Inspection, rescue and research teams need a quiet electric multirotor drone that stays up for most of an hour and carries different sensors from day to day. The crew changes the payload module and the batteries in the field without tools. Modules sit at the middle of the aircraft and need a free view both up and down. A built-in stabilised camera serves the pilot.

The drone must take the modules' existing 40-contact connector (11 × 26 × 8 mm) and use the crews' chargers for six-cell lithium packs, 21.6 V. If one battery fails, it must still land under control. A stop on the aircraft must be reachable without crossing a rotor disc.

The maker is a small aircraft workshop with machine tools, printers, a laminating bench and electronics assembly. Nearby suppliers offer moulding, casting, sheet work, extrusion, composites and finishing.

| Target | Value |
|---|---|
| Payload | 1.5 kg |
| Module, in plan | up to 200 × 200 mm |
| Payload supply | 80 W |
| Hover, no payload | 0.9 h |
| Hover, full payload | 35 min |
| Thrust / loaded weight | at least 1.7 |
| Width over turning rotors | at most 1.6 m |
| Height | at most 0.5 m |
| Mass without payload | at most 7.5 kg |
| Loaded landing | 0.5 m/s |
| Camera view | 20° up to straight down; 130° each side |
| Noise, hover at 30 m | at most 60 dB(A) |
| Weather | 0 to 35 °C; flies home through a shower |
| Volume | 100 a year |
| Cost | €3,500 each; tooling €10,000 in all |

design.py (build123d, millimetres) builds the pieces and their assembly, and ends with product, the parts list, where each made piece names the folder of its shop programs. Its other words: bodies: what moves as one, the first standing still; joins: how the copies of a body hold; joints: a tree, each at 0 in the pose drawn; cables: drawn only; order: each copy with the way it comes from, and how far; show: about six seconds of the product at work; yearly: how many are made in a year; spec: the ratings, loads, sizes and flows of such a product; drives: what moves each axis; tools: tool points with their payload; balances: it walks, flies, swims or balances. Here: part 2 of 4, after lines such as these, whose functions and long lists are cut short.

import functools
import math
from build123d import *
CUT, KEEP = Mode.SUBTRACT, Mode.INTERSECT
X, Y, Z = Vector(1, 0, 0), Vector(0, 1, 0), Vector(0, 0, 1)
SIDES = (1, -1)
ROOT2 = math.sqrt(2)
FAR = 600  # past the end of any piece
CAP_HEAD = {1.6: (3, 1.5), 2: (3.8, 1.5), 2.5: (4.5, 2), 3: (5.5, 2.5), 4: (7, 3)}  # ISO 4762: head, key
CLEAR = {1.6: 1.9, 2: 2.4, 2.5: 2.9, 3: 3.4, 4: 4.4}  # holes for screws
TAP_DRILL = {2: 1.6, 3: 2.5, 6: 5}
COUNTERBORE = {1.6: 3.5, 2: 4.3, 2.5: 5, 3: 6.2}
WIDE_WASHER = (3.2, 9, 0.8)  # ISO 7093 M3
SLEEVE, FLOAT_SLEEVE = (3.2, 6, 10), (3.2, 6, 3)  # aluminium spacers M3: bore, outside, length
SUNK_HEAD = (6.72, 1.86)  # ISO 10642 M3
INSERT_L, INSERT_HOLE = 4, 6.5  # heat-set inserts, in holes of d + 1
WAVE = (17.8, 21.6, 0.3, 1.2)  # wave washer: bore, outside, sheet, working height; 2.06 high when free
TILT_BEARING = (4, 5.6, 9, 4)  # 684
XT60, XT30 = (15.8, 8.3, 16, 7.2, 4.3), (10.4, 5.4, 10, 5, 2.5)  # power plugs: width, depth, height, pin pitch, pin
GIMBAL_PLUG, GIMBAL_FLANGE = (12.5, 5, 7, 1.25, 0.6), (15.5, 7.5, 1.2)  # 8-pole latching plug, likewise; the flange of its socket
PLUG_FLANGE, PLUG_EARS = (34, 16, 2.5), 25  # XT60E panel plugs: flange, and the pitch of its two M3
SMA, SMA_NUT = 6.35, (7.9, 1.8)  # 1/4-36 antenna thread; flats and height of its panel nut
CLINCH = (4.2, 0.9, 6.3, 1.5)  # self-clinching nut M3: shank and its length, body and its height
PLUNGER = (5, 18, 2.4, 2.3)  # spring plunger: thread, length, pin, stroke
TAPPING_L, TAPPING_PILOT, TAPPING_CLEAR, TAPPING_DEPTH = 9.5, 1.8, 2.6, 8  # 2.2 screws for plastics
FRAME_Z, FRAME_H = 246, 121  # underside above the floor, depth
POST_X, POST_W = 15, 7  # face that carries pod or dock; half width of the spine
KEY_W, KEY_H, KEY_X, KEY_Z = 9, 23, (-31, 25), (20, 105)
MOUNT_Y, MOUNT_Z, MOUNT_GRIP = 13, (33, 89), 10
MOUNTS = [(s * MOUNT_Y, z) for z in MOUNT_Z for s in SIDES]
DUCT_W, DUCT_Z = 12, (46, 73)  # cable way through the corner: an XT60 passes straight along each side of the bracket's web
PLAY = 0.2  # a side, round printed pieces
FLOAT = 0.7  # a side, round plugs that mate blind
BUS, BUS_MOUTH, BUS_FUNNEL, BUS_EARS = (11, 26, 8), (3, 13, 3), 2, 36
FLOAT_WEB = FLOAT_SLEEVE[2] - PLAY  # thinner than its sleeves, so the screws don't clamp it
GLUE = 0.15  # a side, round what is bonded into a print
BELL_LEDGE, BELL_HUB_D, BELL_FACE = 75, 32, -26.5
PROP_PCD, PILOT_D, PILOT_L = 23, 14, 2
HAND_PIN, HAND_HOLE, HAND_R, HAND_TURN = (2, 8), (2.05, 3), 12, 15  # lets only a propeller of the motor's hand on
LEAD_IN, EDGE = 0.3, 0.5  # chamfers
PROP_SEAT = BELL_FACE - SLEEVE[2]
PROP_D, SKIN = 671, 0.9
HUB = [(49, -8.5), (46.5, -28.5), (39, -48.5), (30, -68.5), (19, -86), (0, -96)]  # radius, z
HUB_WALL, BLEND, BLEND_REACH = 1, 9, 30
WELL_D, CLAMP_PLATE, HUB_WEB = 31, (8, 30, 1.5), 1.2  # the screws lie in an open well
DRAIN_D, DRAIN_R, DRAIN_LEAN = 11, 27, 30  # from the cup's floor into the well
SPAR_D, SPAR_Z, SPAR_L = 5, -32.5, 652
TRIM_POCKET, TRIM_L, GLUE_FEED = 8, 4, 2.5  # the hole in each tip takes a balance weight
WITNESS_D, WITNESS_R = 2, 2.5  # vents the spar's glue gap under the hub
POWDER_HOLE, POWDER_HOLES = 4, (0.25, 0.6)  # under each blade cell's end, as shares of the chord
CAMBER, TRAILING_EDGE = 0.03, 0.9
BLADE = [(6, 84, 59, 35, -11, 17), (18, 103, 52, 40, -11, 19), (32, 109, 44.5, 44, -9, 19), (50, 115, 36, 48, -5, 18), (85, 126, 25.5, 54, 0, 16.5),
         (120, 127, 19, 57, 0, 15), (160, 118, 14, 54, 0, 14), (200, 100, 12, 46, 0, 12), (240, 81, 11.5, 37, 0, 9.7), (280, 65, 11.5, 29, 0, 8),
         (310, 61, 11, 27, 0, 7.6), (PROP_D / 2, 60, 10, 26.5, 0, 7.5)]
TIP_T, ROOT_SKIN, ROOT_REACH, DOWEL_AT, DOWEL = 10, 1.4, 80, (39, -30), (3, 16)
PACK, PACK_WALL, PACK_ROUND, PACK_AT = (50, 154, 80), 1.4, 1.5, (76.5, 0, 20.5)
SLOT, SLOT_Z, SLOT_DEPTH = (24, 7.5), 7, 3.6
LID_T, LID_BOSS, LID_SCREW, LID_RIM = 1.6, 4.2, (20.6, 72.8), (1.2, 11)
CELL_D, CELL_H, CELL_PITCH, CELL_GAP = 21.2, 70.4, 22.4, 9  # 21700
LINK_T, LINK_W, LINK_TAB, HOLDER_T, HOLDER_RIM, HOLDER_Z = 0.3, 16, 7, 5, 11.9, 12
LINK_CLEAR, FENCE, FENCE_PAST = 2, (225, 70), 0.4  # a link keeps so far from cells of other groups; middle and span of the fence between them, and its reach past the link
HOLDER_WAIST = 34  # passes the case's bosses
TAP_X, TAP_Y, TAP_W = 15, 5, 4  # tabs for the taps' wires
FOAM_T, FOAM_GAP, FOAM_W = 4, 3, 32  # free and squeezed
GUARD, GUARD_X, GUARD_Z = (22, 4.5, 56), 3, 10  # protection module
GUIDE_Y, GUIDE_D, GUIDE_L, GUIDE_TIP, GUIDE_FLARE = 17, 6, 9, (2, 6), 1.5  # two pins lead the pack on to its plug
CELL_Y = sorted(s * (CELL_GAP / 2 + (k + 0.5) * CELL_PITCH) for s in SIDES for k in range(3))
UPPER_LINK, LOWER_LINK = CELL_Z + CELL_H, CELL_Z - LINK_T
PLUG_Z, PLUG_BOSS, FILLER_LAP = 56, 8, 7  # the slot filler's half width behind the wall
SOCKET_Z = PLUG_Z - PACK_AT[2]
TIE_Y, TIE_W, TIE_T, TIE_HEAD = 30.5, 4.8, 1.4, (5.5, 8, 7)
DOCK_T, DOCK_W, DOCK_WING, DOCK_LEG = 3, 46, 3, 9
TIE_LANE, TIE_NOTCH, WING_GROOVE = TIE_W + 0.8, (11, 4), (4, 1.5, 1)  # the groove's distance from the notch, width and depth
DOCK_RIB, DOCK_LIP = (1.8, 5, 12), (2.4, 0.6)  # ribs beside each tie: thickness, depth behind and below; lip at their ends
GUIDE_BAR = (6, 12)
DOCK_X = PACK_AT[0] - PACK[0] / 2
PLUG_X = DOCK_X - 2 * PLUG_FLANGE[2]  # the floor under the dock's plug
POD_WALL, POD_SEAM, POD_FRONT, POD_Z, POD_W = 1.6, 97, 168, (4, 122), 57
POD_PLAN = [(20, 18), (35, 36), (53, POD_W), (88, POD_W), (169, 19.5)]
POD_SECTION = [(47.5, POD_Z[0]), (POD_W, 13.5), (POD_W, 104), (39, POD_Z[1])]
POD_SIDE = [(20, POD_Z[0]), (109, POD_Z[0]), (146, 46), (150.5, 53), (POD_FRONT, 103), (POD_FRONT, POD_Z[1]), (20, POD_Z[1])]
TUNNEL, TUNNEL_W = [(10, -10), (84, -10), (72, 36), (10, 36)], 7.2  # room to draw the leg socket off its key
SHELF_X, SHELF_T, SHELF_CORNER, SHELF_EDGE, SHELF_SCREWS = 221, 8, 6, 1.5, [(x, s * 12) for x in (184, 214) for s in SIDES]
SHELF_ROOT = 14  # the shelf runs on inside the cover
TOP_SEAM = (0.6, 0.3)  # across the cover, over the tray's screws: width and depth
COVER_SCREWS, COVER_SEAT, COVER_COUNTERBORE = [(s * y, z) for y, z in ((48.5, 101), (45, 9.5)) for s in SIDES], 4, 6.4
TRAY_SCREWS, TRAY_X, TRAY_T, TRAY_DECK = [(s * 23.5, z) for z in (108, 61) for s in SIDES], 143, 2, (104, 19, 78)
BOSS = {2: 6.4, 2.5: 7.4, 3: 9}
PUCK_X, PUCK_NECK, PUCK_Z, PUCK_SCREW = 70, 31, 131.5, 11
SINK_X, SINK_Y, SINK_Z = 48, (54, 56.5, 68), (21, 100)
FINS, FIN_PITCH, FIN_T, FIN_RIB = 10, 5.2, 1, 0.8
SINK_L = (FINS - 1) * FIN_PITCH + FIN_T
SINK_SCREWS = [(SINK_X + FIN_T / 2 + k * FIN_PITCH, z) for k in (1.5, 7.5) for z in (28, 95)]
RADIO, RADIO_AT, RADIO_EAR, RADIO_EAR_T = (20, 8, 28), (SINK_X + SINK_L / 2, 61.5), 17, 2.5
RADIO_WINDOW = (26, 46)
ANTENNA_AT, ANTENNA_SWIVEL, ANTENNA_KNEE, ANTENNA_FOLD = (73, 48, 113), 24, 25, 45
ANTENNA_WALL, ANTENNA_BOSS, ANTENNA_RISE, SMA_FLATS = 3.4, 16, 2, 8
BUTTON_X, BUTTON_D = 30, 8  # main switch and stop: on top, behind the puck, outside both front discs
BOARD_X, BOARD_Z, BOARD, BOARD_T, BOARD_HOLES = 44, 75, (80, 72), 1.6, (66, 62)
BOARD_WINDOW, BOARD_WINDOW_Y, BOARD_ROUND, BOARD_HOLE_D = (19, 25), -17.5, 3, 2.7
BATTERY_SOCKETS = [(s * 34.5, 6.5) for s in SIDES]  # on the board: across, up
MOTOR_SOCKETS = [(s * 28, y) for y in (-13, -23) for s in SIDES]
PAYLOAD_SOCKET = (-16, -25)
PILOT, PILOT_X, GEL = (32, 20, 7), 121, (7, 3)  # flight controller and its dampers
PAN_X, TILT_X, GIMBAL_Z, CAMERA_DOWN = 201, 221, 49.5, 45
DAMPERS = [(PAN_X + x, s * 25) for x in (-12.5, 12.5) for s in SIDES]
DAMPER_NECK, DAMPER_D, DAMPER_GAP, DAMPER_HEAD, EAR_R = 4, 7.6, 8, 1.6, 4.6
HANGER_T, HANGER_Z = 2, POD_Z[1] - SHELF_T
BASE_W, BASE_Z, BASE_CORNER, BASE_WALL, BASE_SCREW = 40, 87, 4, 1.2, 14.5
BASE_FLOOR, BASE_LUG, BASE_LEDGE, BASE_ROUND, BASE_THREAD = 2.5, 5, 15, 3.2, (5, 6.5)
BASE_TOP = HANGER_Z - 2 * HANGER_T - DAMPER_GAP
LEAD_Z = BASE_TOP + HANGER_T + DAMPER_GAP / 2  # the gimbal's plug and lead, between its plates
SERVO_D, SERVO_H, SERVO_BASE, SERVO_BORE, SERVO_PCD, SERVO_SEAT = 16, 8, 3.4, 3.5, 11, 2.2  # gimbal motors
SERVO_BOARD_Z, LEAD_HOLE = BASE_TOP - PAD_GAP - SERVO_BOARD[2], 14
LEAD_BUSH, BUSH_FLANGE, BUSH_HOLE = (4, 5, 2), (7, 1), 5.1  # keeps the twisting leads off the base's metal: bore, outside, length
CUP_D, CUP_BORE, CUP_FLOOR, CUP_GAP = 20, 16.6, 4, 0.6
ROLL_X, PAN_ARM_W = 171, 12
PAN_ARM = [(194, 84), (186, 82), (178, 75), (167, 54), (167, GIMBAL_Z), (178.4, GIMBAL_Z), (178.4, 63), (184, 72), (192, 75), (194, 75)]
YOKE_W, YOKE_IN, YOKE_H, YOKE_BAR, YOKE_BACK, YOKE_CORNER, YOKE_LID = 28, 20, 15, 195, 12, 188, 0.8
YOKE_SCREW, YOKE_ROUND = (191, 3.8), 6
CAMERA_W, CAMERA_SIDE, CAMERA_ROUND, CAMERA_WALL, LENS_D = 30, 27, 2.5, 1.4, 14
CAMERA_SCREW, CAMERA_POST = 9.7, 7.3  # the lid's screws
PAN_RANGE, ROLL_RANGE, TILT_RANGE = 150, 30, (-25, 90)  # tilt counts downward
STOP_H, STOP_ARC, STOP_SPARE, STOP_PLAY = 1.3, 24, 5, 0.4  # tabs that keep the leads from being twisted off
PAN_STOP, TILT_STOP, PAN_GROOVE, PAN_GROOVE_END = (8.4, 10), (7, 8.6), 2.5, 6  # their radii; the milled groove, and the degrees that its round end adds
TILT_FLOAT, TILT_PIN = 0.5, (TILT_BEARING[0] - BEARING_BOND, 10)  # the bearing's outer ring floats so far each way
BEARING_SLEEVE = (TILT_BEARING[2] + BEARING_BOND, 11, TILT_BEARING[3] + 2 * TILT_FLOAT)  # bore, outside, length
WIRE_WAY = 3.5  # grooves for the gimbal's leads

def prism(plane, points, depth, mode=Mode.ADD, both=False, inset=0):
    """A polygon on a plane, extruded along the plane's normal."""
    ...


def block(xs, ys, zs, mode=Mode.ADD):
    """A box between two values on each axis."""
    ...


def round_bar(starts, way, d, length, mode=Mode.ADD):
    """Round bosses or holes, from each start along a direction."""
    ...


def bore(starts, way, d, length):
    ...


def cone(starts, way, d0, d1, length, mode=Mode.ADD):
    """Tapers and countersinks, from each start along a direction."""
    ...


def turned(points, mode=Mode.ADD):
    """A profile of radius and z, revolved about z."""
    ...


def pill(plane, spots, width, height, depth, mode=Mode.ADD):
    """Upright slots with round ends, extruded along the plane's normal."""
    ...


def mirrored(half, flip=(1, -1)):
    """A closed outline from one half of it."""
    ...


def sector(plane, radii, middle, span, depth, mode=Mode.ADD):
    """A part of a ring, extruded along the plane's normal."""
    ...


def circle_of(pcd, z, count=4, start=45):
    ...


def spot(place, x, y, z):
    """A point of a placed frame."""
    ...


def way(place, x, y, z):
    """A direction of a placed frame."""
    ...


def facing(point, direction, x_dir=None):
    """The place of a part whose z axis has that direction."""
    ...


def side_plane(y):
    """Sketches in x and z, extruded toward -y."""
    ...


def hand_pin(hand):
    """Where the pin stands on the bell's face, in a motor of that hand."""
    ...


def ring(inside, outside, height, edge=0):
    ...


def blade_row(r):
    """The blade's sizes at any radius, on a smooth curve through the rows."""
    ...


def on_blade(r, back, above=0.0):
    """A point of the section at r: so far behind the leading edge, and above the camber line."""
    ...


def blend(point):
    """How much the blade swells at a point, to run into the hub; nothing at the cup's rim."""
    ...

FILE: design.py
def aerofoil(r, wall):
    """A NACA four-digit section with a blunt trailing edge; with a wall, the room inside it."""
    _, chord, _, _, _, thick = blade_row(r)
    wall *= 1 + (ROOT_SKIN / SKIN - 1) * max(1 - r / ROOT_REACH, 0)

    def half(back):
        f = back / chord
        return 5 * thick * (0.2969 * math.sqrt(f) - 0.126 * f - 0.3516 * f ** 2 + 0.2843 * f ** 3 - 0.1036 * f ** 4) + f * TRAILING_EDGE / 2

    def surface(back, side):
        lean = math.atan2(half(back) - half(0.98 * back), 0.02 * back)
        swell = blend(on_blade(r, back, side * half(back))) * math.sqrt(max(math.sin(math.pi * back / chord), 0))
        return on_blade(r, back + wall * math.sin(lean), side * (half(back) + swell * (0.92 if wall else 1) - wall * math.cos(lean)))

    nose, end = 1.5 * wall, chord * (1 - 1.7 * wall / thick)
    backs = [nose + (end - nose) * (1 - math.cos(math.pi * 0.075 * k)) / (1 - math.cos(math.pi * 0.75)) for k in range(1, 11)]
    points = [surface(b, 1) for b in backs[::-1]] + [on_blade(r, nose)] + [surface(b, -1) for b in backs]
    return Wire([Edge.make_spline(points, parameters=list(range(len(points)))), Edge.make_line(points[-1], points[0])])


def blade_body(r0, r1, wall=0.0, count=24):
    """Lofted through sections that stand closer toward the root."""
    return Solid.make_loft([aerofoil(r0 + (r1 - r0) * (0.35 * k / count + 0.65 * (k / count) ** 2), wall) for k in range(count + 1)])


def hub_cone(wall):
    """The hub's bowl; with a wall, the room inside it."""
    rows = [(max(r - wall * (1 + 0.05 * k), 0), z + wall * (k / (len(HUB) - 1)) ** 2) for k, (r, z) in enumerate(HUB)]
    with BuildPart() as cone:
        with BuildSketch(Plane.XZ.rotated((0, 0, 90))):
            with BuildLine():
                Spline(*rows, tangents=((0, -1), (-1, 0)))
                Polyline(rows[-1], (0, rows[0][1]), rows[0])
            make_face()
        revolve(axis=Axis.Z)
    return cone.part


@functools.cache
def make_propeller_half():
    """A hollow blade with a web and a sleeve for the spar, on half the cup that goes round the bell. The web runs on to the core and the well's wall,
    and carries the blade's moment into them. Two ducts drain the cup into the well, and in flight draw air from it up through the motor.
    Longer than the printer's room in one piece, so split at the hub"""
    floor, sleeve, tip = BELL_FACE - HUB_WALL, SPAR_D + 2 * GLUE + 2 * SKIN, PROP_D / 2
    dowels = [(s * DOWEL_AT[0], 0, DOWEL_AT[1]) for s in SIDES]
    lean, end = math.radians(DRAIN_LEAN), tip - TIP_T - POWDER_HOLE / 2 - EDGE
    drains = [(Vector(s * DRAIN_R, 0, BELL_FACE), Vector(-s * math.sin(lean), 0, -math.cos(lean))) for s in SIDES]

    def ducts(d):
        with BuildPart() as pair:
            for mouth, down in drains:
                round_bar([mouth - down * d], down, d, d + (DRAIN_R - WELL_D / 4) / math.sin(lean))
            block((-FAR, FAR), (-FAR, FAR), (-FAR, BELL_FACE), KEEP)
        return pair.part

    walls, drain = ducts(DRAIN_D + 2 * SKIN), ducts(DRAIN_D)
    with BuildPart() as blade_room:
        add(blade_body(BLADE[1][0], tip - TIP_T, SKIN))
        round_bar([(0, 0, floor)], Z, 2 * (HUB[0][0] + HUB_WALL), -floor, CUT)
        block((-SKIN / 2, SKIN / 2), (-PROP_D, 0), (-FAR, 0), CUT)
    with BuildPart() as room:
        add(hub_cone(HUB_WALL))
        block((-FAR, FAR), (-FAR, FAR), (floor, BELL_FACE), CUT)
        add(blade_room.part)
        block((-HUB_WEB / 2, HUB_WEB / 2), (-HUB[0][0], 0), (-FAR, floor), CUT)
        round_bar([(0, 0, floor)], -Z, WELL_D + 2 * SKIN, FRAME_H, CUT)
        add(walls, mode=CUT)
        round_bar([(0, 1, SPAR_Z)], -Y, sleeve, PROP_D, CUT)
        round_bar(dowels, -Y, DOWEL[0] + 3, DOWEL[1] / 2 + 2, CUT)
    with BuildPart() as half:
        add(hub_cone(0))
        add(blade_body(BLADE[0][0], tip))
        add(room.part, mode=CUT)
        block((-FAR, FAR), (0, FAR), (-FAR, FAR), CUT)
        bore([(0, 0, PROP_SEAT)], -Z, WELL_D, FRAME_H)
        add(drain, mode=CUT)
        # the solid spar ends at a shoulder, which centres it; once the hub's joint has set, thin epoxy is fed in at the tip until it shows at the witness hole
        bore([(0, 0, SPAR_Z)], -Y, SPAR_D + 2 * GLUE, SPAR_L / 2 + PLAY)
        cone([(0, 0, SPAR_Z)], -Y, SPAR_D + 2 * GLUE + 2 * LEAD_IN, SPAR_D + 2 * GLUE, LEAD_IN, CUT)
        bore([(0, -tip, SPAR_Z)], Y, GLUE_FEED, TIP_T)
        bore([(0, -WITNESS_R, SPAR_Z)], -Z, WITNESS_D, SPAR_Z - PROP_SEAT)
        bore([(0, -tip, SPAR_Z)], Y, SPAR_D + 2 * GLUE, TRIM_POCKET)
        bore([on_blade(end, share * blade_row(end)[1]) for share in POWDER_HOLES], -Z, POWDER_HOLE, TIP_T)
        bore(dowels, -Y, DOWEL[0] + 2 * GLUE, DOWEL[1] / 2 + 0.5)
        bore([(0, 0, BELL_FACE)], -Z, PILOT_D + 2 * GLUE, PILOT_L + PLAY)
        bore([hand_pin(1)], -Z, HAND_PIN[0] + 2 * PLAY, HAND_PIN[1] - HAND_HOLE[1] + EDGE)
        bore(circle_of(PROP_PCD, BELL_FACE), -Z, SLEEVE[1] + 2 * GLUE, SLEEVE[2])
    return half.part


def make_propeller_half_cw():
    with BuildPart() as half:
        add(make_propeller_half())
        mirror(about=Plane.YZ, mode=Mode.REPLACE)
    return half.part


def make_clamp_plate():
    """Bonded under the core. The screws clamp it and the four sleeves to the bell, so that no plastic lies under their heads."""
    with BuildPart() as plate:
        add(ring(*CLAMP_PLATE))
        bore(circle_of(PROP_PCD, 0), Z, CLEAR[3], CLAMP_PLATE[2])
    return plate.part


def make_trim_weight():
    """Halves are paired by their static moment to 1%, and bonded round a waxed mandrel, which casts the pilot true. Each propeller is then balanced on its own bell
    to G6.3, 8 g mm: a millimetre of weight is 55 g mm, and the heavy blade's is filed down before both are bonded in."""
    with BuildPart() as weight:
        round_bar([(0, 0, 0)], Z, SPAR_D, TRIM_L)
    return weight.part


# ================================================================ Battery and dock

def lid_screws(z):
    return [(a * LID_SCREW[0], b * LID_SCREW[1], z) for a in SIDES for b in (1, 0, -1)]


def plug_window(xs, z, play):
    """The way for an XT60's body."""
    across, up = XT60[1] / 2 + play, XT60[0] / 2 + play
    return block(xs, (-across, across), (z - up, z + up), CUT)


def plug_ears(x, z):
    return [(x, 0, z + s * PLUG_EARS / 2) for s in SIDES]


def slot_screw(z):
    """The lid's screw under the power socket, which goes into the slot filler."""
    return (-LID_SCREW[0], 0, z)


def make_battery_case():
    """The power socket is soldered to its module on the bench. It rides up a slot in the side as the cells slide in, and comes out with them again."""
    screws = [p for p in lid_screws(LID_BOSS) if p != slot_screw(LID_BOSS)]
    with BuildPart() as case:
        Box(*PACK, align=(Align.CENTER, Align.CENTER, Align.MIN))
        fillet(case.edges().filter_by(lambda e: e.center().Z > 1), PACK_ROUND)
        Box(PACK[0] - 2 * PACK_WALL, PACK[1] - 2 * PACK_WALL, PACK[2] - PACK_WALL, align=(Align.CENTER, Align.CENTER, Align.MIN), mode=CUT)
        round_bar(screws, Z, BOSS[2], TAPPING_DEPTH + 1)
        bore(screws, Z, TAPPING_PILOT, TAPPING_DEPTH)
        with BuildSketch(side_plane(-PACK[1] / 2)):
            with Locations((0, SLOT_Z)):
                SlotOverall(*[size + 2 * GLUE for size in SLOT])
        extrude(amount=-PACK_WALL, mode=CUT)
        # the socket's slot, the boss for its upper screw, and the guide pins
        side, half = -PACK[0] / 2, XT60[1] / 2 + PLAY
        upper = plug_ears(side, SOCKET_Z)[0]
        round_bar([upper], X, PLUG_BOSS, INSERT_HOLE)
        bore([upper], X, 4, INSERT_HOLE)
        block((side, 0), (-half, half), (0, SOCKET_Z + XT60[0] / 2 + PLAY), CUT)
        prism(Plane.YZ.offset(side), mirrored([(half + 1, 0), (half, 1)], (-1, 1)), PACK_WALL, CUT)
        roots = [Vector(side, s * GUIDE_Y, SOCKET_Z) for s in SIDES]
        cone(roots, -X, GUIDE_D + 2 * GUIDE_FLARE, GUIDE_D, GUIDE_FLARE)
        round_bar(roots, -X, GUIDE_D, GUIDE_L)
        cone([root - X * GUIDE_L for root in roots], -X, GUIDE_D, *GUIDE_TIP)
    return case.part


def make_slot_filler():
    """Follows the socket up the case's slot, and laps the wall from inside. The socket's lower screw holds it, and the lid's middle screw goes into its foot"""
    side, half, top = -PACK[0] / 2, XT60[1] / 2, SOCKET_Z - XT60[0] / 2 - PLAY
    lower, behind = plug_ears(side, SOCKET_Z)[1], side + PACK_WALL + PLAY
    with BuildPart() as filler:
        block((side, side + PACK_WALL), (-half, half), (0, top))
        block((side, behind), (-half, half), (LID_RIM[1] + PLAY, top))
        block((behind, behind + LID_RIM[0]), (-FILLER_LAP, FILLER_LAP), (LID_RIM[1] + PLAY, top))
        chamfer(filler.edges().filter_by(Axis.X).group_by(Axis.Z)[-1].filter_by(lambda edge: abs(edge.center().Y) > half + 1), 1)
        round_bar([slot_screw(LID_BOSS)], Z, BOSS[2], TAPPING_DEPTH + 1)
        block((side, -LID_SCREW[0]), (-BOSS[2] / 2, BOSS[2] / 2), (LID_BOSS, LID_BOSS + TAPPING_DEPTH + 1))
        round_bar([lower], X, PLUG_BOSS, INSERT_HOLE)
        bore([slot_screw(LID_BOSS)], Z, TAPPING_PILOT, TAPPING_DEPTH)
        bore([lower], X, 4, INSERT_HOLE)
    return filler.part


def make_battery_lid():
    """Carries the cells when the pack is off its dock; a rim runs from screw to screw. The dock's lips run in four tracks, so only the case clicks over them."""
    width, length = [size - 2 * (PACK_WALL + PLAY) for size in PACK[:2]]
    gap = BOSS[2] / 2 + 2 * PLAY
    with BuildPart() as lid:
        with BuildSketch():
            Rectangle(width, length)
        extrude(amount=LID_T)
        with BuildSketch():
            with GridLocations(width - LID_RIM[0], LID_SCREW[1], 2, 2):
                Rectangle(LID_RIM[0], LID_SCREW[1] - 2 * gap)
        extrude(amount=LID_RIM[1])
        with BuildSketch():
            with Locations(*lid_screws(0)):
                Rectangle(width - 2 * LID_SCREW[0], 2 * gap)
            Rectangle(width, length, mode=KEEP)
        extrude(amount=LID_BOSS)
        bore(lid_screws(0), Z, TAPPING_CLEAR, LID_BOSS)
        bore(lid_screws(0), Z, 4.5, LID_T)
        with BuildSketch():
            with GridLocations(0, 2 * TIE_Y, 1, 2), GridLocations(0, TIE_LANE + DOCK_RIB[0], 1, 2):
                Rectangle(width, DOCK_RIB[0] + 2 * FLOAT)
        extrude(amount=DOCK_LIP[1] + PLAY, mode=CUT)
    return lid.part


def make_cell_holder():
    """Holds all twelve cells and the protection module, so that the halves of the pack can't move on their links. Two fences reach down past the links,
    between the bridge and the cells that it passes; in the upper holder, which is turned over, they guard the poles."""
    middle, span = FENCE
    with BuildPart() as holder:
        with BuildSketch():
            Rectangle(HOLDER_WAIST, 2 * CELL_Y[3])
            with GridLocations(0, 2 * CELL_Y[4], 1, 2):
                RectangleRounded(CELL_PITCH + 2 * HOLDER_RIM, 2 * CELL_PITCH + 2 * HOLDER_RIM, HOLDER_RIM)
                with GridLocations(CELL_PITCH, CELL_PITCH, 2, 3):
                    Circle(CELL_D / 2 + GLUE, mode=CUT)
                with GridLocations(0, CELL_PITCH, 1, 2):
                    Circle(3.5, mode=CUT)
            with Locations((GUARD_X, 0)):
                Rectangle(GUARD[0] + 2 * GLUE, GUARD[1] + 2 * GLUE, mode=CUT)
        extrude(amount=HOLDER_T)
        depth = HOLDER_Z - LOWER_LINK + FENCE_PAST
        for turn, cell in zip((0, 180), PASSED_CELLS):
            sector(Plane.XY.offset(-depth).shift_origin(cell_at(*cell) - Z * depth), (CELL_D / 2 + GLUE, HOLDER_RIM), middle + turn, span, depth)
    return holder.part


def link(path):
    """A strip from cell to cell, spot-welded to each."""
    with BuildPart() as strip:
        with BuildSketch():
            for a, b in zip(path, path[1:]):
                with Locations((a + b) / 2):
                    SlotCenterToCenter((b - a).length, LINK_W, rotation=math.degrees(math.atan2(b.Y - a.Y, b.X - a.X)))
        extrude(amount=LINK_T)
    return strip.part


def cell_at(column, row):
    """Rows count from the middle of the pack, forward if negative."""
    return Vector(column * CELL_PITCH / 2, math.copysign(CELL_Y[2 + abs(row)], row))


# In each half of the pack the current runs out along one column and back along the other, so that both poles and all taps lie at the protection module
CELL_LINK, END_LINK = [(1, 1), (1, 2), (1, 3), (-1, 3)], [(1, 1), (1, 2)]
BRIDGE_LINK, PASSED_CELLS = [(-1, 2), (-1, 1), (1, -1), (1, -2)], [(1, 1), (-1, -1)]


def make_cell_link():
    """A narrow tab reaches into the gap between the halves, and takes the tap."""
    with BuildPart() as strip:
        add(link([cell_at(*CELL_LINK[k]) for k in (0, 2, 3)]))
        pill(Plane.XY, [(TAP_X, (TAP_Y + CELL_Y[3]) / 2)], TAP_W, CELL_Y[3] - TAP_Y + TAP_W, LINK_T)
    return strip.part


def make_bridge_link():
    """Its diagonal is necked between the two cells of other groups that it passes."""
    with BuildPart() as strip:
        add(link([cell_at(*cell) for cell in BRIDGE_LINK]))
        bore([cell_at(*cell) for cell in PASSED_CELLS], Z, CELL_D + 2 * LINK_CLEAR, LINK_T)
    return strip.part


def make_end_link():
    """Its end reaches over the gap between the halves, and takes the lead."""
    first, last = [cell_at(*cell) for cell in END_LINK]
    return link([first - Y * LINK_TAB, last])


def make_cell_pad():
    """Drawn free: the lid squeezes it by a quarter. No lead lies between it and the links."""
    with BuildPart() as pad:
        with BuildSketch():
            RectangleRounded(FOAM_W, 2 * CELL_Y[-1] + LINK_W, 3)
        extrude(amount=FOAM_T)
    return pad.part


def make_battery_dock():
    """A back plate on four legs. Under each tie a ribbed angle carries the pack, which clicks in behind its lip. The guide pins enter their slots
    before the plug does, and hold the pack fore and aft; the plug floats, and carries nothing."""
    back, foot, top, tip = DOCK_X - DOCK_T, PACK_AT[2], MOUNT_Z[1] + DOCK_LEG / 2, DOCK_X + PACK[0]
    (rib, behind, below), (lip, rise), (notch, mouth) = DOCK_RIB, DOCK_LIP, TIE_NOTCH
    angle, web = TIE_LANE / 2 + rib, PLUG_X - FLOAT_WEB
    flange = [size + 2 * FLOAT for size in PLUG_FLANGE[1::-1]]
    guides = [(s * GUIDE_Y, PLUG_Z) for s in SIDES]
    rib_side = [(back, top), (back - behind, top), (back - behind, foot - below + behind), (back, foot - below), (DOCK_X + behind, foot - below), (tip + lip, foot - DOCK_T),
                (tip + lip, foot), (tip + lip - rise, foot + rise), (tip + PLAY + rise, foot + rise), (tip + PLAY, foot), (back, foot)]
    with BuildPart() as dock:
        block((back, DOCK_X), (-DOCK_W, DOCK_W), (foot + 2, top))
        round_bar([(POST_X, y, z) for y, z in MOUNTS], X, DOCK_LEG, back - POST_X)
        for side in SIDES:
            wing = [(POST_X + 4, MOUNT_Y), (POST_X + 4, MOUNT_Y + 6), (POST_X + 14, DOCK_W - 10), (POST_X + 20, DOCK_W), (back, DOCK_W), (back, TIE_Y + mouth), (back - notch, TIE_Y),
                    (back, TIE_Y - mouth), (back, MOUNT_Y)]
            for z in MOUNT_Z:
                prism(Plane.XY.offset(z + DOCK_LEG / 2 - DOCK_WING), [(x, side * y) for x, y in wing], DOCK_WING)
            gap, width, depth = WING_GROOVE
            chevron = [(back - gap, TIE_Y + 3 * mouth), (back - notch - gap, TIE_Y), (back - gap, TIE_Y - 3 * mouth)]
            prism(Plane.XY.offset(top - depth), [(x, side * y) for x, y in chevron + [(x - width * ROOT2, y) for x, y in chevron[::-1]]], depth, CUT)
            with BuildSketch(side_plane(side * TIE_Y + angle)):
                with Locations((back, foot - DOCK_T)):
                    SlotOverall(PACK[0] + DOCK_T, DOCK_T, align=Align.MIN)
                with Locations((back + DOCK_T / 2, foot + (PACK[2] - DOCK_T) / 2)):
                    SlotOverall(PACK[2] + DOCK_T, DOCK_T, rotation=90)
            extrude(amount=2 * angle)
            for y in (angle, rib - angle):
                prism(side_plane(side * TIE_Y + y), rib_side, rib)
            for y0, y1 in ((MOUNT_Y - 2, TIE_Y - angle), (TIE_Y + angle, DOCK_W)):
                block((back, DOCK_X), (side * y0, side * y1), (MOUNT_Z[0] + DOCK_LEG / 2 + 2, MOUNT_Z[1] - DOCK_LEG / 2 - 2), CUT)
        # guide slots, and the recess in which the plug floats
        block((DOCK_X - GUIDE_BAR[0], DOCK_X), (angle - TIE_Y, TIE_Y - angle), (PLUG_Z - GUIDE_BAR[1] / 2, PLUG_Z + GUIDE_BAR[1] / 2))
        pill(Plane.YZ.offset(web), [(0, PLUG_Z)], flange[0] + 2 * PACK_WALL, flange[1] + 2 * PACK_WALL, DOCK_X - web)
        pill(Plane.YZ.offset(DOCK_X), guides, GUIDE_D + 2 * GLUE, GUIDE_D + 2 * FLOAT, -GUIDE_BAR[0], CUT)
        cone([(DOCK_X, y, z) for y, z in guides], -X, GUIDE_D + 2 * (GUIDE_FLARE + FLOAT), GUIDE_D, GUIDE_FLARE + FLOAT, CUT)
        pill(Plane.YZ.offset(PLUG_X), [(0, PLUG_Z)], *flange, DOCK_X - PLUG_X, CUT)
        pill(Plane.YZ.offset(web), [(0, PLUG_Z)], FLOAT_SLEEVE[1] + 2 * FLOAT, PLUG_EARS + FLOAT_SLEEVE[1] + 2 * FLOAT, FLOAT_WEB, CUT)
        plug_window((web, PLUG_X), PLUG_Z, FLOAT)
        # the leg socket is drawn off its key through this notch
        pill(Plane.YZ.offset(back), [(0, KEY_Z[0])], 2 * TUNNEL_W, KEY_H - KEY_W + 2 * TUNNEL_W, DOCK_T, CUT)
        bore([(POST_X, y, z) for y, z in MOUNTS], X, CLEAR[3], MOUNT_GRIP)
        bore([(POST_X + MOUNT_GRIP, y, z) for y, z in MOUNTS], X, COUNTERBORE[3], DOCK_X - POST_X - MOUNT_GRIP)
    return dock.part


# ================================================================ Nose pod

@functools.cache
def pod_body(wall=0):
    """The faceted outside; with a wall, the room in it."""
    with BuildPart() as body:
        prism(Plane.XY, mirrored(POD_PLAN), POD_Z[1], inset=wall)
        prism(Plane.YZ, mirrored(POD_SECTION, (-1, 1)), FAR, KEEP, inset=wall)
        prism(Plane.XZ, POD_SIDE, FAR, KEEP, both=True, inset=wall)
        prism(Plane.XZ, TUNNEL, TUNNEL_W + wall, CUT, both=True, inset=-wall)
    return body.part

def antenna_place(side):
    """On the upper facet, swivelled so that the paddle points forward and out."""
    normal, downhill = Vector(0, side, 1) / ROOT2, Vector(0, side, -1) / ROOT2
    swivel = math.radians(ANTENNA_SWIVEL)
    return facing((ANTENNA_AT[0], side * ANTENNA_AT[1], ANTENNA_AT[2]), normal, X * math.cos(swivel) + downhill * math.sin(swivel))


def board_holes():
    return [(a * BOARD_HOLES[0] / 2, b * BOARD_HOLES[1] / 2) for a in SIDES for b in SIDES]


def make_nose_housing():
    rear, recess = POD_PLAN[0][0], SINK_Y[0]
    puck_screws = [(PUCK_X, s * PUCK_SCREW) for s in SIDES]
    with BuildPart() as inside:
        round_bar([(POD_SEAM, y, z) for y, z in COVER_SCREWS], -X, BOSS[2.5] + 2, INSERT_HOLE + 1.5)
        round_bar([(BOARD_X, y, BOARD_Z + z) for y, z in board_holes()], -X, BOSS[2.5], BOARD_X)
        round_bar([(x, recess, z) for x, z in SINK_SCREWS], -Y, BOSS[2], INSERT_HOLE + 1)
        block((SINK_X - POD_WALL, POD_SEAM), (recess - POD_WALL, POD_W), (SINK_Z[0] - POD_WALL, SINK_Z[1] + POD_WALL))
        round_bar([(rear, y, z) for y, z in MOUNTS], X, BOSS[3], POST_X + MOUNT_GRIP - rear)
        for place in map(antenna_place, SIDES):
            round_bar([place.position], way(place, 0, 0, -1), ANTENNA_BOSS, ANTENNA_WALL + 1.5)
        add(pod_body(), mode=KEEP)
    with BuildPart() as housing:
        add(pod_body())
        add(pod_body(POD_WALL), mode=CUT)
        block((POD_SEAM, FAR), (-FAR, FAR), (0, FAR), CUT)
        add(inside.part)
        round_bar([(POST_X, y, z) for y, z in MOUNTS], X, BOSS[3], rear - POST_X + 1)
        round_bar([(PUCK_X, 0, POD_Z[1])], Z, PUCK_NECK, PUCK_Z - POD_Z[1])
        # heat sink: a ledge under it, its seat, and a window for the radio
        block((POD_SEAM - 10, POD_SEAM), (recess - 2, SINK_Y[2] - 3), (SINK_Z[0] - 6, SINK_Z[0]))
        block((SINK_X - PLAY, POD_SEAM), (recess, FAR), (SINK_Z[0], SINK_Z[1] + PLAY), CUT)
        block((RADIO_AT[0] - RADIO_WINDOW[0] / 2, RADIO_AT[0] + RADIO_WINDOW[0] / 2), (recess - 2 * POD_WALL, recess), (RADIO_AT[1] - RADIO_WINDOW[1] / 2, RADIO_AT[1] + RADIO_WINDOW[1] / 2), CUT)
        bore([(POST_X, y, z) for y, z in MOUNTS], X, CLEAR[3], MOUNT_GRIP)
        # seats of the inserts
        bore([(POD_SEAM, y, z) for y, z in COVER_SCREWS], -X, 3.5, INSERT_HOLE)
        bore([(BOARD_X, y, BOARD_Z + z) for y, z in board_holes()], -X, 3.5, INSERT_HOLE)
        bore([(x, recess, z) for x, z in SINK_SCREWS], -Y, 3, INSERT_HOLE - 0.5)
        # rear wall: the upper key locates the pod, the cables come in below it
        pill(Plane.YZ.offset(rear), [(0, KEY_Z[1])], KEY_W + 2 * PLAY, KEY_H + 2 * PLAY, POD_WALL, CUT)
        block((rear, rear + POD_WALL), (-DUCT_W, DUCT_W), DUCT_Z, CUT)
        # puck: cable and screws; the drain holes in the floor let the driver in
        pill(Plane((PUCK_X, 0, POD_Z[1] - POD_WALL), Y), [(0, 0)], PUCK_SCREW + 2, PUCK_NECK - 3 * POD_WALL, PUCK_Z, CUT)
        bore([(x, y, POD_Z[1] - POD_WALL) for x, y in puck_screws], Z, CLEAR[2.5], PUCK_Z)
        bore([(x, y, 0) for x, y in puck_screws], Z, COUNTERBORE[2.5], PUCK_Z - 4)
        # antenna sockets, each kept from turning by its hexagon
        for place in map(antenna_place, SIDES):
            bore([place.position], way(place, 0, 0, -1), SMA + 2 * PLAY, ANTENNA_WALL)
            with BuildSketch(Plane(place).offset(-ANTENNA_WALL)):
                RegularPolygon(SMA_FLATS / 2 + PLAY, 6, major_radius=False)
            extrude(amount=-2, mode=CUT)
        bore([(BUTTON_X, 0, POD_Z[1])], -Z, BUTTON_D + 2 * PLAY, POD_WALL)
    return housing.part


def make_nose_cover():
    """The front of the pod, with the shelf that the gimbal hangs from."""
    root, half = POD_PLAN[-1]
    with BuildPart() as inside:
        round_bar([(POD_SEAM, y, z) for y, z in COVER_SCREWS], X, COVER_COUNTERBORE + 2 * PACK_WALL, 30)
        round_bar([(TRAY_X, y, z) for y, z in TRAY_SCREWS], X, COVER_COUNTERBORE + 2 * PACK_WALL, 30)
        block((root - SHELF_ROOT, root), (-POD_W, POD_W), (HANGER_Z, POD_Z[1]))
        add(pod_body(), mode=KEEP)
    with BuildPart() as shelf:
        prism(Plane.XY.offset(HANGER_Z), mirrored([(root - 2, half), (SHELF_X - SHELF_CORNER, half), (SHELF_X, half - SHELF_CORNER)]), SHELF_T)
        chamfer(shelf.edges().group_by(Axis.Z)[-1].sort_by(Axis.X)[1:], SHELF_EDGE)
    with BuildPart() as cover:
        add(pod_body())
        add(pod_body(POD_WALL), mode=CUT)
        block((0, POD_SEAM), (-FAR, FAR), (-FAR, FAR), CUT)
        add([inside.part, shelf.part])
        # the shelf's chamfer runs back along the cover's top edges
        for side in SIDES:
            front, rear = [Vector(x, side * y, POD_Z[1]) for x, y in POD_PLAN[:-3:-1]]
            prism(Plane(front, x_dir=Z, z_dir=rear - front), [(1, -side * (SHELF_EDGE + 1)), (1, side), (-SHELF_EDGE - 1, side)], (rear - front).length, CUT)
        block((TRAY_X, TRAY_X + TOP_SEAM[0]), (-POD_W, POD_W), (POD_Z[1] - TOP_SEAM[1], POD_Z[1]), CUT)
        block((root + 2, SHELF_X - 3), (-7, 7), (HANGER_Z, POD_Z[1] - 2), CUT)
        with Locations(*[(x, y, POD_Z[1]) for x, y in SHELF_SCREWS]):
            CounterSinkHole(CLEAR[3] / 2, SUNK_HEAD[0] / 2, depth=SHELF_T, counter_sink_angle=90)
        for start, screws in ((POD_SEAM, COVER_SCREWS), (TRAY_X, TRAY_SCREWS)):
            bore([(start, y, z) for y, z in screws], X, CLEAR[2.5], COVER_SEAT)
            bore([(start + COVER_SEAT, y, z) for y, z in screws], X, COVER_COUNTERBORE, 40)
        across, up = [size / 2 + GLUE for size in GIMBAL_PLUG[:2]]
        block((POD_FRONT - POD_WALL, POD_FRONT), (-across, across), (LEAD_Z - up, LEAD_Z + up), CUT)  # the gimbal's socket
    return cover.part


def make_controller_tray():
    """Stands in the cover; the flight controller lies on its deck, the receiver under it."""
    rear, half, z = TRAY_DECK
    back = TRAY_X - TRAY_T
    heights, reach = sorted({z for _, z in TRAY_SCREWS}), TRAY_SCREWS[0][0]
    with BuildPart() as tray:
        block((back, TRAY_X), (-reach, reach), heights)
        block((back, TRAY_X), (-14, 14), (z + 6, heights[1]), CUT)
        block((rear, back), (-half, half), (z - TRAY_T, z))
        for side in SIDES:
            prism(side_plane(side * (half - 0.8)), [(back, z - 1), (rear + 6, z - 1), (back, heights[0])], 0.8, both=True)
        round_bar([(TRAY_X, y, z) for y, z in TRAY_SCREWS], -X, BOSS[2.5], INSERT_HOLE)
        bore([(TRAY_X, y, z) for y, z in TRAY_SCREWS], -X, 3.5, INSERT_HOLE)
    return tray.part


def sink_section():
    """The extruded section: a base with its fins, the front one ribbed."""
    points = [(SINK_X + SINK_L, SINK_Y[0]), (SINK_X, SINK_Y[0])]
    for k in range(FINS):
        x = SINK_X + k * FIN_PITCH
        points += [(x, SINK_Y[1])] * bool(k) + [(x, SINK_Y[2]), (x + FIN_T, SINK_Y[2])] + [(x + FIN_T, SINK_Y[1])] * (k < FINS - 1)
    front = SINK_X + SINK_L
    for y in (SINK_Y[2] - 1, (SINK_Y[0] + SINK_Y[2]) / 2 + 0.6, SINK_Y[0] + 2.2):
        points += [(front, y), (front + FIN_RIB, y), (front + FIN_RIB, y - 1.2), (front, y - 1.2)]
    return points


def radio_screws():
    return [(RADIO_AT[0], RADIO_AT[1] + s * RADIO_EAR) for s in SIDES]


def make_heat_sink():
    with BuildPart() as sink:
        prism(Plane.XY.offset(SINK_Z[0]), sink_section(), SINK_Z[1] - SINK_Z[0])
        bore([(x, SINK_Y[0], z) for x, z in SINK_SCREWS], Y, CLEAR[2], SINK_Y[1] - SINK_Y[0])
        bore([(x, SINK_Y[0], z) for x, z in radio_screws()], Y, 2, SINK_Y[1] - SINK_Y[0])
    return sink.part


def board_sockets():
    """Each power socket on the distribution board: its place, turned from its minus pin to its plus pin, and its kind."""
    return [(Pos(*at) * Rot(0, 0, 90 * s), XT60) for at, s in zip(BATTERY_SOCKETS, SIDES)] + [(Pos(*at), XT30) for at in MOTOR_SOCKETS + [PAYLOAD_SOCKET]]


def make_power_board():
    """Takes each pack in through its own meter, soft-start switch and two-way diode, feeds the four drives and the payload, and makes 5 V. The cables come through its window."""
    with BuildPart() as board:
        with BuildSketch():
            RectangleRounded(*BOARD, BOARD_ROUND)
            with Locations((0, BOARD_WINDOW_Y)):
                RectangleRounded(*BOARD_WINDOW, BOARD_ROUND, mode=CUT)
            with Locations(*board_holes()):
                Circle(BOARD_HOLE_D / 2, mode=CUT)
            for place, (_, _, _, pitch, pin) in board_sockets():
                with Locations(*[place * Pos(s * pitch / 2, 0) for s in SIDES]):
                    Circle(pin / 2 + 0.1, mode=CUT)
        extrude(amount=BOARD_T)
    return board.part


def make_controller_damper():
    with BuildPart() as damper:
        round_bar([(0, 0, 0)], Z, *GEL)
    return damper.part


# ================================================================ Gimbal

def base_screws():
    return [(PAN_X + a * BASE_SCREW, b * BASE_SCREW * 0.4) for a in SIDES for b in SIDES]


def damper_plate_outline(holes, d):
    """A square plate with an ear for each damper."""
    with BuildSketch() as outline:
        with Locations((PAN_X, 0)):
            RectangleRounded(BASE_W - 2, BASE_W - 2, BASE_CORNER)
        for x in sorted({x for x, _ in DAMPERS}):
            with Locations((x, 0)):
                SlotCenterToCenter(2 * DAMPERS[0][1], 2 * EAR_R, rotation=90)
        with Locations(*holes):
            Circle(d / 2 + HANGER_T + 1)
        with Locations((PAN_X, 0)):
            Circle(LEAD_HOLE / 2, mode=CUT)
        with Locations(*DAMPERS):
            Circle(DAMPER_NECK / 2, mode=CUT)
        with Locations(*holes):
            Circle(d / 2, mode=CUT)
    return outline.sketch


def make_hanger_plate():
    with BuildPart() as plate:
        extrude(damper_plate_outline(SHELF_SCREWS, CLINCH[0]), amount=HANGER_T)
    return plate.part


def make_gimbal_plate():
    with BuildPart() as plate:
        extrude(damper_plate_outline(base_screws(), CLEAR[2]), amount=HANGER_T)
    return plate.part


PAN_MOTOR = facing((PAN_X, 0, BASE_Z), -Z, Y)
ROLL_MOTOR = facing((ROLL_X, 0, GIMBAL_Z), X, Y)
TILT_MOTOR = facing((TILT_X, CAMERA_W / 2 + SERVO_H, GIMBAL_Z), -Y, Z)
CAMERA = Pos(TILT_X, 0, GIMBAL_Z) * Rot(0, CAMERA_DOWN, 0)


def servo_screws(motor, end):
    """Places of the two screws in a gimbal motor's stator (end 0) or rotor (end 1)."""
    z = SERVO_H + SERVO_SEAT if end else -SERVO_SEAT
    return [motor * facing((s * SERVO_PCD / 2, 0, z), Z if end else -Z) for s in SIDES]


def servo_seat(motor, end, depth):
    """Screw holes, counterbores and the cable's hole in the piece that one end of a gimbal motor is screwed to."""
    screws = servo_screws(motor, end)
    out = way(screws[0], 0, 0, 1)
    bore([s.position for s in screws], -out, CLEAR[1.6], SERVO_SEAT)
    bore([s.position for s in screws], out, COUNTERBORE[1.6], depth)
    bore([spot(motor, 0, 0, end * SERVO_H)], out, SERVO_BORE, SERVO_SEAT + depth)


def base_outline():
    half, c = BASE_W / 2, BASE_CORNER
    with BuildSketch() as outline:
        with Locations((PAN_X, 0)):
            Polygon(*mirrored([(-half, half - c), (c - half, half), (half - c, half), (half, half - c)]), align=None)
    return outline.sketch


def base_pocket(ledges):
    """Round the lugs of the four screws and, lower down, the two ledges under the controller."""
    inside = BASE_W - 2 * BASE_WALL
    with BuildSketch() as pocket:
        with Locations((PAN_X, 0)):
            RectangleRounded(inside, inside, BASE_CORNER + BASE_WALL)
        for x, y in base_screws():
            with Locations((x + math.copysign(BASE_LUG, x - PAN_X), y)):
                SlotCenterToCenter(2 * BASE_LUG, BASE_LUG, mode=CUT)
        if ledges:
            with Locations(*[(PAN_X, s * (BASE_LEDGE + BASE_W / 2)) for s in SIDES]):
                Rectangle(BASE_LUG, BASE_W, mode=CUT)
        straight = inside / 2 - BASE_CORNER - BASE_WALL - 0.1
        on_walls = [v for v in pocket.vertices() if max(abs(v.X - PAN_X), abs(v.Y)) > inside / 2 - 0.1 and min(abs(v.X - PAN_X), abs(v.Y)) < straight]
        fillet(on_walls, BASE_ROUND)
    return pocket.sketch


def pan_groove():
    """Radius, first angle and sweep of the groove's middle line: the pan axis' travel, and a little to spare at each end."""
    sweep = 2 * (PAN_RANGE + STOP_SPARE - PAN_GROOVE_END) + STOP_ARC
    return sum(PAN_STOP) / 2, 180 - sweep / 2, sweep


def make_gimbal_base():
    """Milled from aluminium: with the plate that is screwed on it, it is the controller's heat sink, 58 cm2 for 4 W."""
    floor, screws = BASE_Z + BASE_FLOOR, [(x, y, BASE_TOP) for x, y in base_screws()]
    with BuildPart() as base:
        extrude(Pos(0, 0, BASE_Z) * base_outline(), amount=BASE_TOP - BASE_Z, dir=Z)
        for z, ledges in ((floor, True), (SERVO_BOARD_Z, False)):
            extrude(Pos(0, 0, z) * base_pocket(ledges), amount=BASE_TOP - z, dir=Z, mode=CUT)
        for d, depth in zip((2, TAP_DRILL[2]), BASE_THREAD):
            bore(screws, -Z, d, depth)
        with BuildSketch(Plane((PAN_X, 0, BASE_Z))):
            with BuildLine(mode=Mode.PRIVATE):
                middle = CenterArc((0, 0), *pan_groove())
            SlotArc(middle, PAN_GROOVE)
        extrude(amount=STOP_H + STOP_PLAY, dir=Z, mode=CUT)
        servo_seat(PAN_MOTOR, 0, BASE_FLOOR - SERVO_SEAT)
        bore([(PAN_X, 0, BASE_Z)], Z, BUSH_HOLE, BASE_FLOOR)
    return base.part


def make_pan_arm():
    """From a cup on the pan motor, back and down to a cup on the roll motor."""
    floor = BASE_Z - SERVO_H
    with BuildPart() as arm:
        prism(Plane.XZ, PAN_ARM, PAN_ARM_W / 2, both=True)
        round_bar([(PAN_X, 0, floor - CUP_FLOOR)], Z, CUP_D, CUP_FLOOR + SERVO_H - CUP_GAP)
        round_bar([(ROLL_X - CUP_FLOOR, 0, GIMBAL_Z)], X, CUP_D, CUP_FLOOR + SERVO_H - CUP_GAP)
        bore([(PAN_X, 0, floor)], Z, CUP_BORE, SERVO_H)
        bore([(ROLL_X, 0, GIMBAL_Z)], X, CUP_BORE, SERVO_H)
        sector(Plane((PAN_X, 0, BASE_Z - CUP_GAP), X, Z), PAN_STOP, 180, STOP_ARC, CUP_GAP + STOP_H)
        servo_seat(PAN_MOTOR, 1, CUP_FLOOR)
        servo_seat(ROLL_MOTOR, 0, CUP_FLOOR)
        bore([(PAN_X - CUP_D / 2, 0, floor - 8)], -X, WIRE_WAY, PAN_X - ROLL_X)
    return arm.part


def yoke_cheek(y, depth, mode=Mode.ADD, inset=0):
    """A side of the yoke, from its bar to a round end on the tilt axis."""
    with BuildSketch(side_plane(y), mode=Mode.PRIVATE) as outline:
        with Locations((TILT_X, GIMBAL_Z)):
            Circle(CUP_D / 2 - inset)
        with Locations((YOKE_CORNER + inset, GIMBAL_Z)):
            Rectangle(TILT_X - YOKE_CORNER, YOKE_H - 2 * inset, align=(Align.MIN, Align.CENTER))
    return extrude(outline.sketch, amount=depth, mode=mode)


def yoke_bar(y0, y1):
    back = ROLL_X + SERVO_H
    with BuildPart() as bar:
        prism(Plane.XY.offset(GIMBAL_Z - YOKE_H / 2), mirrored([(back, YOKE_BACK), (YOKE_CORNER, YOKE_W), (YOKE_BAR, YOKE_W)]), YOKE_H)
        fillet(bar.edges().filter_by(Axis.Z).group_by(Axis.X)[0], YOKE_ROUND)
        # blends into the cheeks
        block((YOKE_BAR, YOKE_BAR + YOKE_ROUND), (-YOKE_IN, YOKE_IN), (GIMBAL_Z - YOKE_H / 2, GIMBAL_Z + YOKE_H / 2))
        pill(Plane.XY, [(YOKE_BAR + YOKE_ROUND, 0)], 2 * YOKE_ROUND, 2 * (YOKE_IN - 1), FAR, CUT)
        block((0, FAR), (y0, y1), (0, FAR), KEEP)
    return bar.part


def yoke_screws(y):
    return [(YOKE_SCREW[0], y, GIMBAL_Z + s * YOKE_SCREW[1]) for s in SIDES]


def make_yoke():
    """The bar on the roll motor and the cheek that holds the tilt motor."""
    outside, seat = YOKE_W - YOKE_LID, CAMERA_W / 2 + SERVO_H
    with BuildPart() as yoke:
        add(yoke_bar(-YOKE_IN, outside))
        yoke_cheek(outside, outside - YOKE_IN)
        bore([(TILT_X, seat, GIMBAL_Z)], -Y, CUP_BORE, SERVO_H)
        servo_seat(ROLL_MOTOR, 1, YOKE_BAR - ROLL_X)
        servo_seat(TILT_MOTOR, 0, CUP_FLOOR)
        bore(yoke_screws(-YOKE_IN), Y, TAPPING_PILOT, TAPPING_DEPTH)
        wire = (GIMBAL_Z - WIRE_WAY / 2, GIMBAL_Z + WIRE_WAY / 2)
        block((YOKE_CORNER - 2, YOKE_BAR), (0, YOKE_IN + 2), wire, CUT)
        block((YOKE_CORNER + 1, YOKE_BAR), (0, outside), wire, CUT)
        block((YOKE_BAR, YOKE_BAR + YOKE_ROUND), (0, YOKE_IN), wire, CUT)
        block((YOKE_BAR, TILT_X), (outside - WIRE_WAY, outside), wire, CUT)
    return yoke.part


def make_yoke_cover():
    with BuildPart() as cover:
        yoke_cheek(YOKE_W, YOKE_LID)
    return cover.part


def make_idler_cheek():
    with BuildPart() as cheek:
        add(yoke_bar(-YOKE_W, -YOKE_IN))
        yoke_cheek(-YOKE_IN, YOKE_W - YOKE_IN)
        bore([(TILT_X, -YOKE_IN, GIMBAL_Z)], -Y, BEARING_SLEEVE[1] + 2 * GLUE, BEARING_SLEEVE[2])
        bore([(TILT_X, -YOKE_IN, GIMBAL_Z)], -Y, TILT_BEARING[2] - 1.6, BEARING_SLEEVE[2] + 1)
        way_of_tab = TILT_RANGE[1] - TILT_RANGE[0] + STOP_ARC + 2 * STOP_SPARE
        sector(Plane((TILT_X, -YOKE_IN, GIMBAL_Z), X, -Y), (TILT_STOP[0] - STOP_PLAY, TILT_STOP[1] + STOP_PLAY), 180 - sum(TILT_RANGE) / 2, way_of_tab, STOP_H + STOP_PLAY, CUT)
        bore(yoke_screws(-YOKE_IN), -Y, TAPPING_CLEAR, 3)
        bore(yoke_screws(-YOKE_IN - 3), -Y, 4.6, YOKE_W)
    return cheek.part


def make_bearing_sleeve():
    """Gives the tilt bearing a true seat, in which it floats; it is bonded into the cheek in line with the tilt motor."""
    return ring(*BEARING_SLEEVE)


def camera_section(y, depth, inset=0, mode=Mode.ADD):
    with BuildSketch(side_plane(y), mode=Mode.PRIVATE) as outline:
        RectangleRounded(CAMERA_SIDE - 2 * inset, CAMERA_SIDE - 2 * inset, max(CAMERA_ROUND - inset, 0.5))
    return extrude(outline.sketch, amount=depth, mode=mode)


def camera_screws(y):
    return [(CAMERA_SCREW, y, s * CAMERA_SCREW) for s in SIDES]


def make_camera_shell():
    """Looks along x; open at the idler's side."""
    half = CAMERA_W / 2
    with BuildPart() as shell:
        camera_section(half, CAMERA_W - CAMERA_WALL)
        fillet(shell.edges().group_by(Axis.Y)[-1], CAMERA_ROUND - EDGE)
        round_bar([(0, half - 1, 0)], Y, CUP_D, YOKE_IN - CUP_GAP - half + 1)
        camera_section(half - SERVO_SEAT, CAMERA_W, CAMERA_WALL, CUT)
        posts, inside = 2 * CAMERA_WALL - half, CAMERA_SIDE / 2 - CAMERA_WALL
        for side in SIDES:
            block((CAMERA_POST, inside), (posts, posts + TAPPING_DEPTH + 1), (side * CAMERA_POST, side * inside))
        bore(camera_screws(posts), Y, TAPPING_PILOT, TAPPING_DEPTH)
        bore([(0, half, 0)], Y, CUP_BORE, SERVO_H)
        servo_seat(CAMERA.inverse() * TILT_MOTOR, 1, 2)
        with Locations(Plane.YZ.offset(CAMERA_SIDE / 2)):
            CounterSinkHole(LENS_D / 2 + 0.3, LENS_D / 2 + 2.2, depth=CAMERA_WALL + 1, counter_sink_angle=140)
    return shell.part


def make_camera_lid():
    half = CAMERA_W / 2
    with BuildPart() as lid:
        camera_section(CAMERA_WALL - half, CAMERA_WALL)
        fillet(lid.edges().group_by(Axis.Y)[0], CAMERA_WALL - EDGE)
        camera_section(2 * CAMERA_WALL - half, CAMERA_WALL, CAMERA_WALL + PLAY)
        round_bar([(0, 1 - half, 0)], -Y, CUP_D, YOKE_IN - CUP_GAP - half + 1)
        round_bar([(0, -half, 0)], -Y, TILT_BEARING[1], YOKE_IN + TILT_FLOAT - half)
        sector(side_plane(CUP_GAP - YOKE_IN), TILT_STOP, 180, STOP_ARC, CUP_GAP + STOP_H)
        bore([(0, -YOKE_IN - TILT_FLOAT, 0)], Y, TILT_BEARING[0] + 2 * GLUE, TILT_PIN[1] - TILT_BEARING[3])
        bore(camera_screws(-half), Y, TAPPING_CLEAR, 2 * CAMERA_WALL)
    return lid.part


# ================================================================ Bought parts

def hex_socket(z, key, depth):
    with BuildSketch(Plane.XY.offset(z), mode=Mode.PRIVATE) as outline:
        RegularPolygon(key / 2, 6, major_radius=False)
    return extrude(outline.sketch, amount=-depth, mode=CUT)


def shank(d, length):
    return [(0, -length), (0.38 * d, -length), (d / 2, 0.12 * d - length)]


@functools.cache
def cap_screw(d, length):
    """ISO 4762."""
    head, key = CAP_HEAD[d]
    with BuildPart() as screw:
        turned(shank(d, length) + [(d / 2, 0), (head / 2, 0), (head / 2, 0.9 * d), (0.45 * head, d), (0, d)])
        hex_socket(d, key, 0.55 * d)
    return screw.part


def make_shaft_screw():
    """ISO 7380 M6 x 8."""
    with BuildPart() as screw:
        turned(shank(6, 8) + [(3, 0), (5.25, 0), (5.25, 0.5), (4.75, 1.3), (2.15, 3.3), (0, 3.3)])
        hex_socket(3.3, 4, 2)
    return screw.part


def sunk_screw(length):
    """ISO 10642 M3."""
    with BuildPart() as screw:
        turned(shank(3, length) + [(1.5, -SUNK_HEAD[1]), (SUNK_HEAD[0] / 2, 0), (0, 0)])
        hex_socket(0, 2, 1.3)
    return screw.part


def tapping_screw(length=TAPPING_L):
    """Pan head, 2.2."""
    with BuildPart() as screw:
        turned([(0, -length), (0.2, -length), (1.1, 1.76 - length), (1.1, 0), (2.1, 0), (2.1, 1.06), (1.4, 1.83), (0, 1.83)])
        for xs, ys in (((-1, 1), (-0.25, 0.25)), ((-0.25, 0.25), (-1, 1))):
            block(xs, ys, (0.85, 2), CUT)
    return screw.part


def nut(d, flats, height, collar=0):
    with BuildPart() as part:
        with BuildSketch():
            RegularPolygon(flats / 2, 6, major_radius=False)
        extrude(amount=height)
        if collar:
            turned([(0, height), (0.47 * flats, height), (0.4 * flats, height + collar), (0, height + collar)])
        bore([(0, 0, 0)], Z, d, height + collar)
    return part.part


@functools.cache
def insert(d):
    with BuildPart() as part:
        turned([(d / 2, 0), (d / 2 + 0.5, 0), (d / 2 + 0.5, -INSERT_L), (d / 2, -INSERT_L)])
    return part.part


def inner_ring(size):
    return ring(size[0], size[1], size[3], 0.2)


def outer_ring(size):
    """With balls and shields, which lie 0.3 below the faces."""
    _, inner, outside, width = size
    a, b, c = inner / 2 + 0.05, (outside - (inner - size[0])) / 2, outside / 2
    with BuildPart() as part:
        turned([(a, 0.3), (b, 0.3), (b, 0), (c - 0.2, 0), (c, 0.2), (c, width - 0.2), (c - 0.2, width), (b, width), (b, width - 0.3), (a, width - 0.3)])
    return part.part


def make_clinch_nut():
    shank_d, shank_l, body, height = CLINCH
    with BuildPart() as part:
        turned([(1.5, -shank_l), (shank_d / 2, -shank_l), (shank_d / 2, 0), (body / 2, 0), (body / 2, height), (1.5, height)])
    return part.part


def make_wave_washer():
    """Three waves, at its working height."""
    inside, outside, sheet, height = WAVE
    wave = (height - sheet) / 2
    turns = [math.radians(10 * k) for k in range(36)]
    rims = [Edge.make_spline([(d / 2 * math.cos(t), d / 2 * math.sin(t), wave + wave * math.cos(3 * t)) for t in turns], periodic=True) for d in (inside, outside)]
    with BuildPart() as washer:
        extrude(Face.make_surface_from_curves(*rims), amount=sheet, dir=Z)
    return washer.part


def dowel(d, length):
    with BuildPart() as pin:
        round_bar([(0, 0, 0)], Z, d, length)
        chamfer(pin.edges().filter_by(GeomType.CIRCLE), 0.1 * d)
    return pin.part


def make_plunger():
    """The nose lies on z = 0 with the pin standing out; a slot in the tail sets it."""
    d, length, pin, stroke = PLUNGER
    with BuildPart() as plunger:
        round_bar([(0, 0, 0)], -Z, d, length)
        chamfer(plunger.edges().filter_by(GeomType.CIRCLE), 0.1 * d)
        round_bar([(0, 0, 0)], Z, pin, stroke)
        fillet(plunger.edges().group_by(Axis.Z)[-1], 0.42 * pin)
        block((-d, d), (-0.4, 0.4), (-length, 0.9 - length), CUT)
    return plunger.part


def make_payload_connector():
    """Opens upward, with a funnel round its mouth and a tapped ear at each end: 40 contacts at 0.5 mm, Pixhawk payload bus."""
    with BuildPart() as connector:
        add(brick(BUS))
        pill(Plane.XY, [(0, 0)], WIDE_WASHER[1], BUS_EARS + WIDE_WASHER[1], PLUG_FLANGE[2])
        with BuildSketch(Plane.XY.offset(BUS[2] - BUS_FUNNEL), mode=Mode.PRIVATE) as mouth:
            Rectangle(*BUS_MOUTH[:2])
        with BuildSketch(Plane.XY.offset(BUS[2]), mode=Mode.PRIVATE) as funnel:
            Rectangle(*[size + 2 * BUS_FUNNEL for size in BUS_MOUTH[:2]])
        loft([mouth.sketch, funnel.sketch], mode=CUT)
        extrude(mouth.sketch, amount=-BUS_MOUTH[2], mode=CUT)
        bore([(0, s * BUS_EARS / 2, 0) for s in SIDES], Z, 3, PLUG_FLANGE[2])
    return connector.part


def brick(size, corner=1):
    """A potted or sleeved module, from the middle of its underside."""
    with BuildPart() as part:
        with BuildSketch():
            RectangleRounded(size[0], size[1], corner)
        extrude(amount=size[2])
    return part.part


def make_cell():
    with BuildPart() as cell:
        round_bar([(0, 0, 0)], Z, CELL_D, CELL_H)
        chamfer(cell.edges().filter_by(GeomType.CIRCLE), 0.5)
    return cell.part


def plug_pins(kind, z, poles):
    return [((k - (poles - 1) / 2) * kind[3], 0, z) for k in range(poles)]


def male_plug(kind, poles=2):
    """The shroud stands on z = 0, its solder pins below."""
    width, depth, height, _, pin = kind
    with BuildPart() as plug:
        block((-width / 2, width / 2), (-depth / 2, depth / 2), (0, height))
        block((1 - width / 2, width / 2 - 1), (1 - depth / 2, depth / 2 - 1), (height * 0.55, height), CUT)
        round_bar(plug_pins(kind, 0, poles), -Z, pin, 3)
    return plug.part


def female_plug(kind, poles=2):
    """The nose reaches below z = 0, into the shroud."""
    width, depth, height, _, pin = kind
    with BuildPart() as plug:
        block((-width / 2, width / 2), (-depth / 2, depth / 2), (0, height / 2))
        block((1 - width / 2, width / 2 - 1), (1 - depth / 2, depth / 2 - 1), (-0.43 * height, 0))
        round_bar(plug_pins(kind, height / 2, poles), Z, pin, 3)
    return plug.part


def plug_flange(z, hole):
    with BuildSketch(Plane.XY.offset(z), mode=Mode.PRIVATE) as outline:
        SlotOverall(*PLUG_FLANGE[:2])
        Rectangle(*XT60[:2], mode=CUT)
        with GridLocations(PLUG_EARS, 0, 2, 1):
            Circle(hole / 2, mode=CUT)
    return extrude(outline.sketch, amount=PLUG_FLANGE[2])


def make_dock_plug():
    """Its flange, with two nuts moulded in, stands on z = 0."""
    with BuildPart() as plug:
        add(Pos(0, 0, PLUG_FLANGE[2] - XT60[2]) * male_plug(XT60))
        plug_flange(0, 3)
    return plug.part


def make_pack_socket():
    with BuildPart() as socket:
        add(female_plug(XT60))
        plug_flange(0, CLEAR[3])
        cone([(s * PLUG_EARS / 2, 0, 0) for s in SIDES], Z, SUNK_HEAD[0], 3, SUNK_HEAD[1], CUT)
    return socket.part
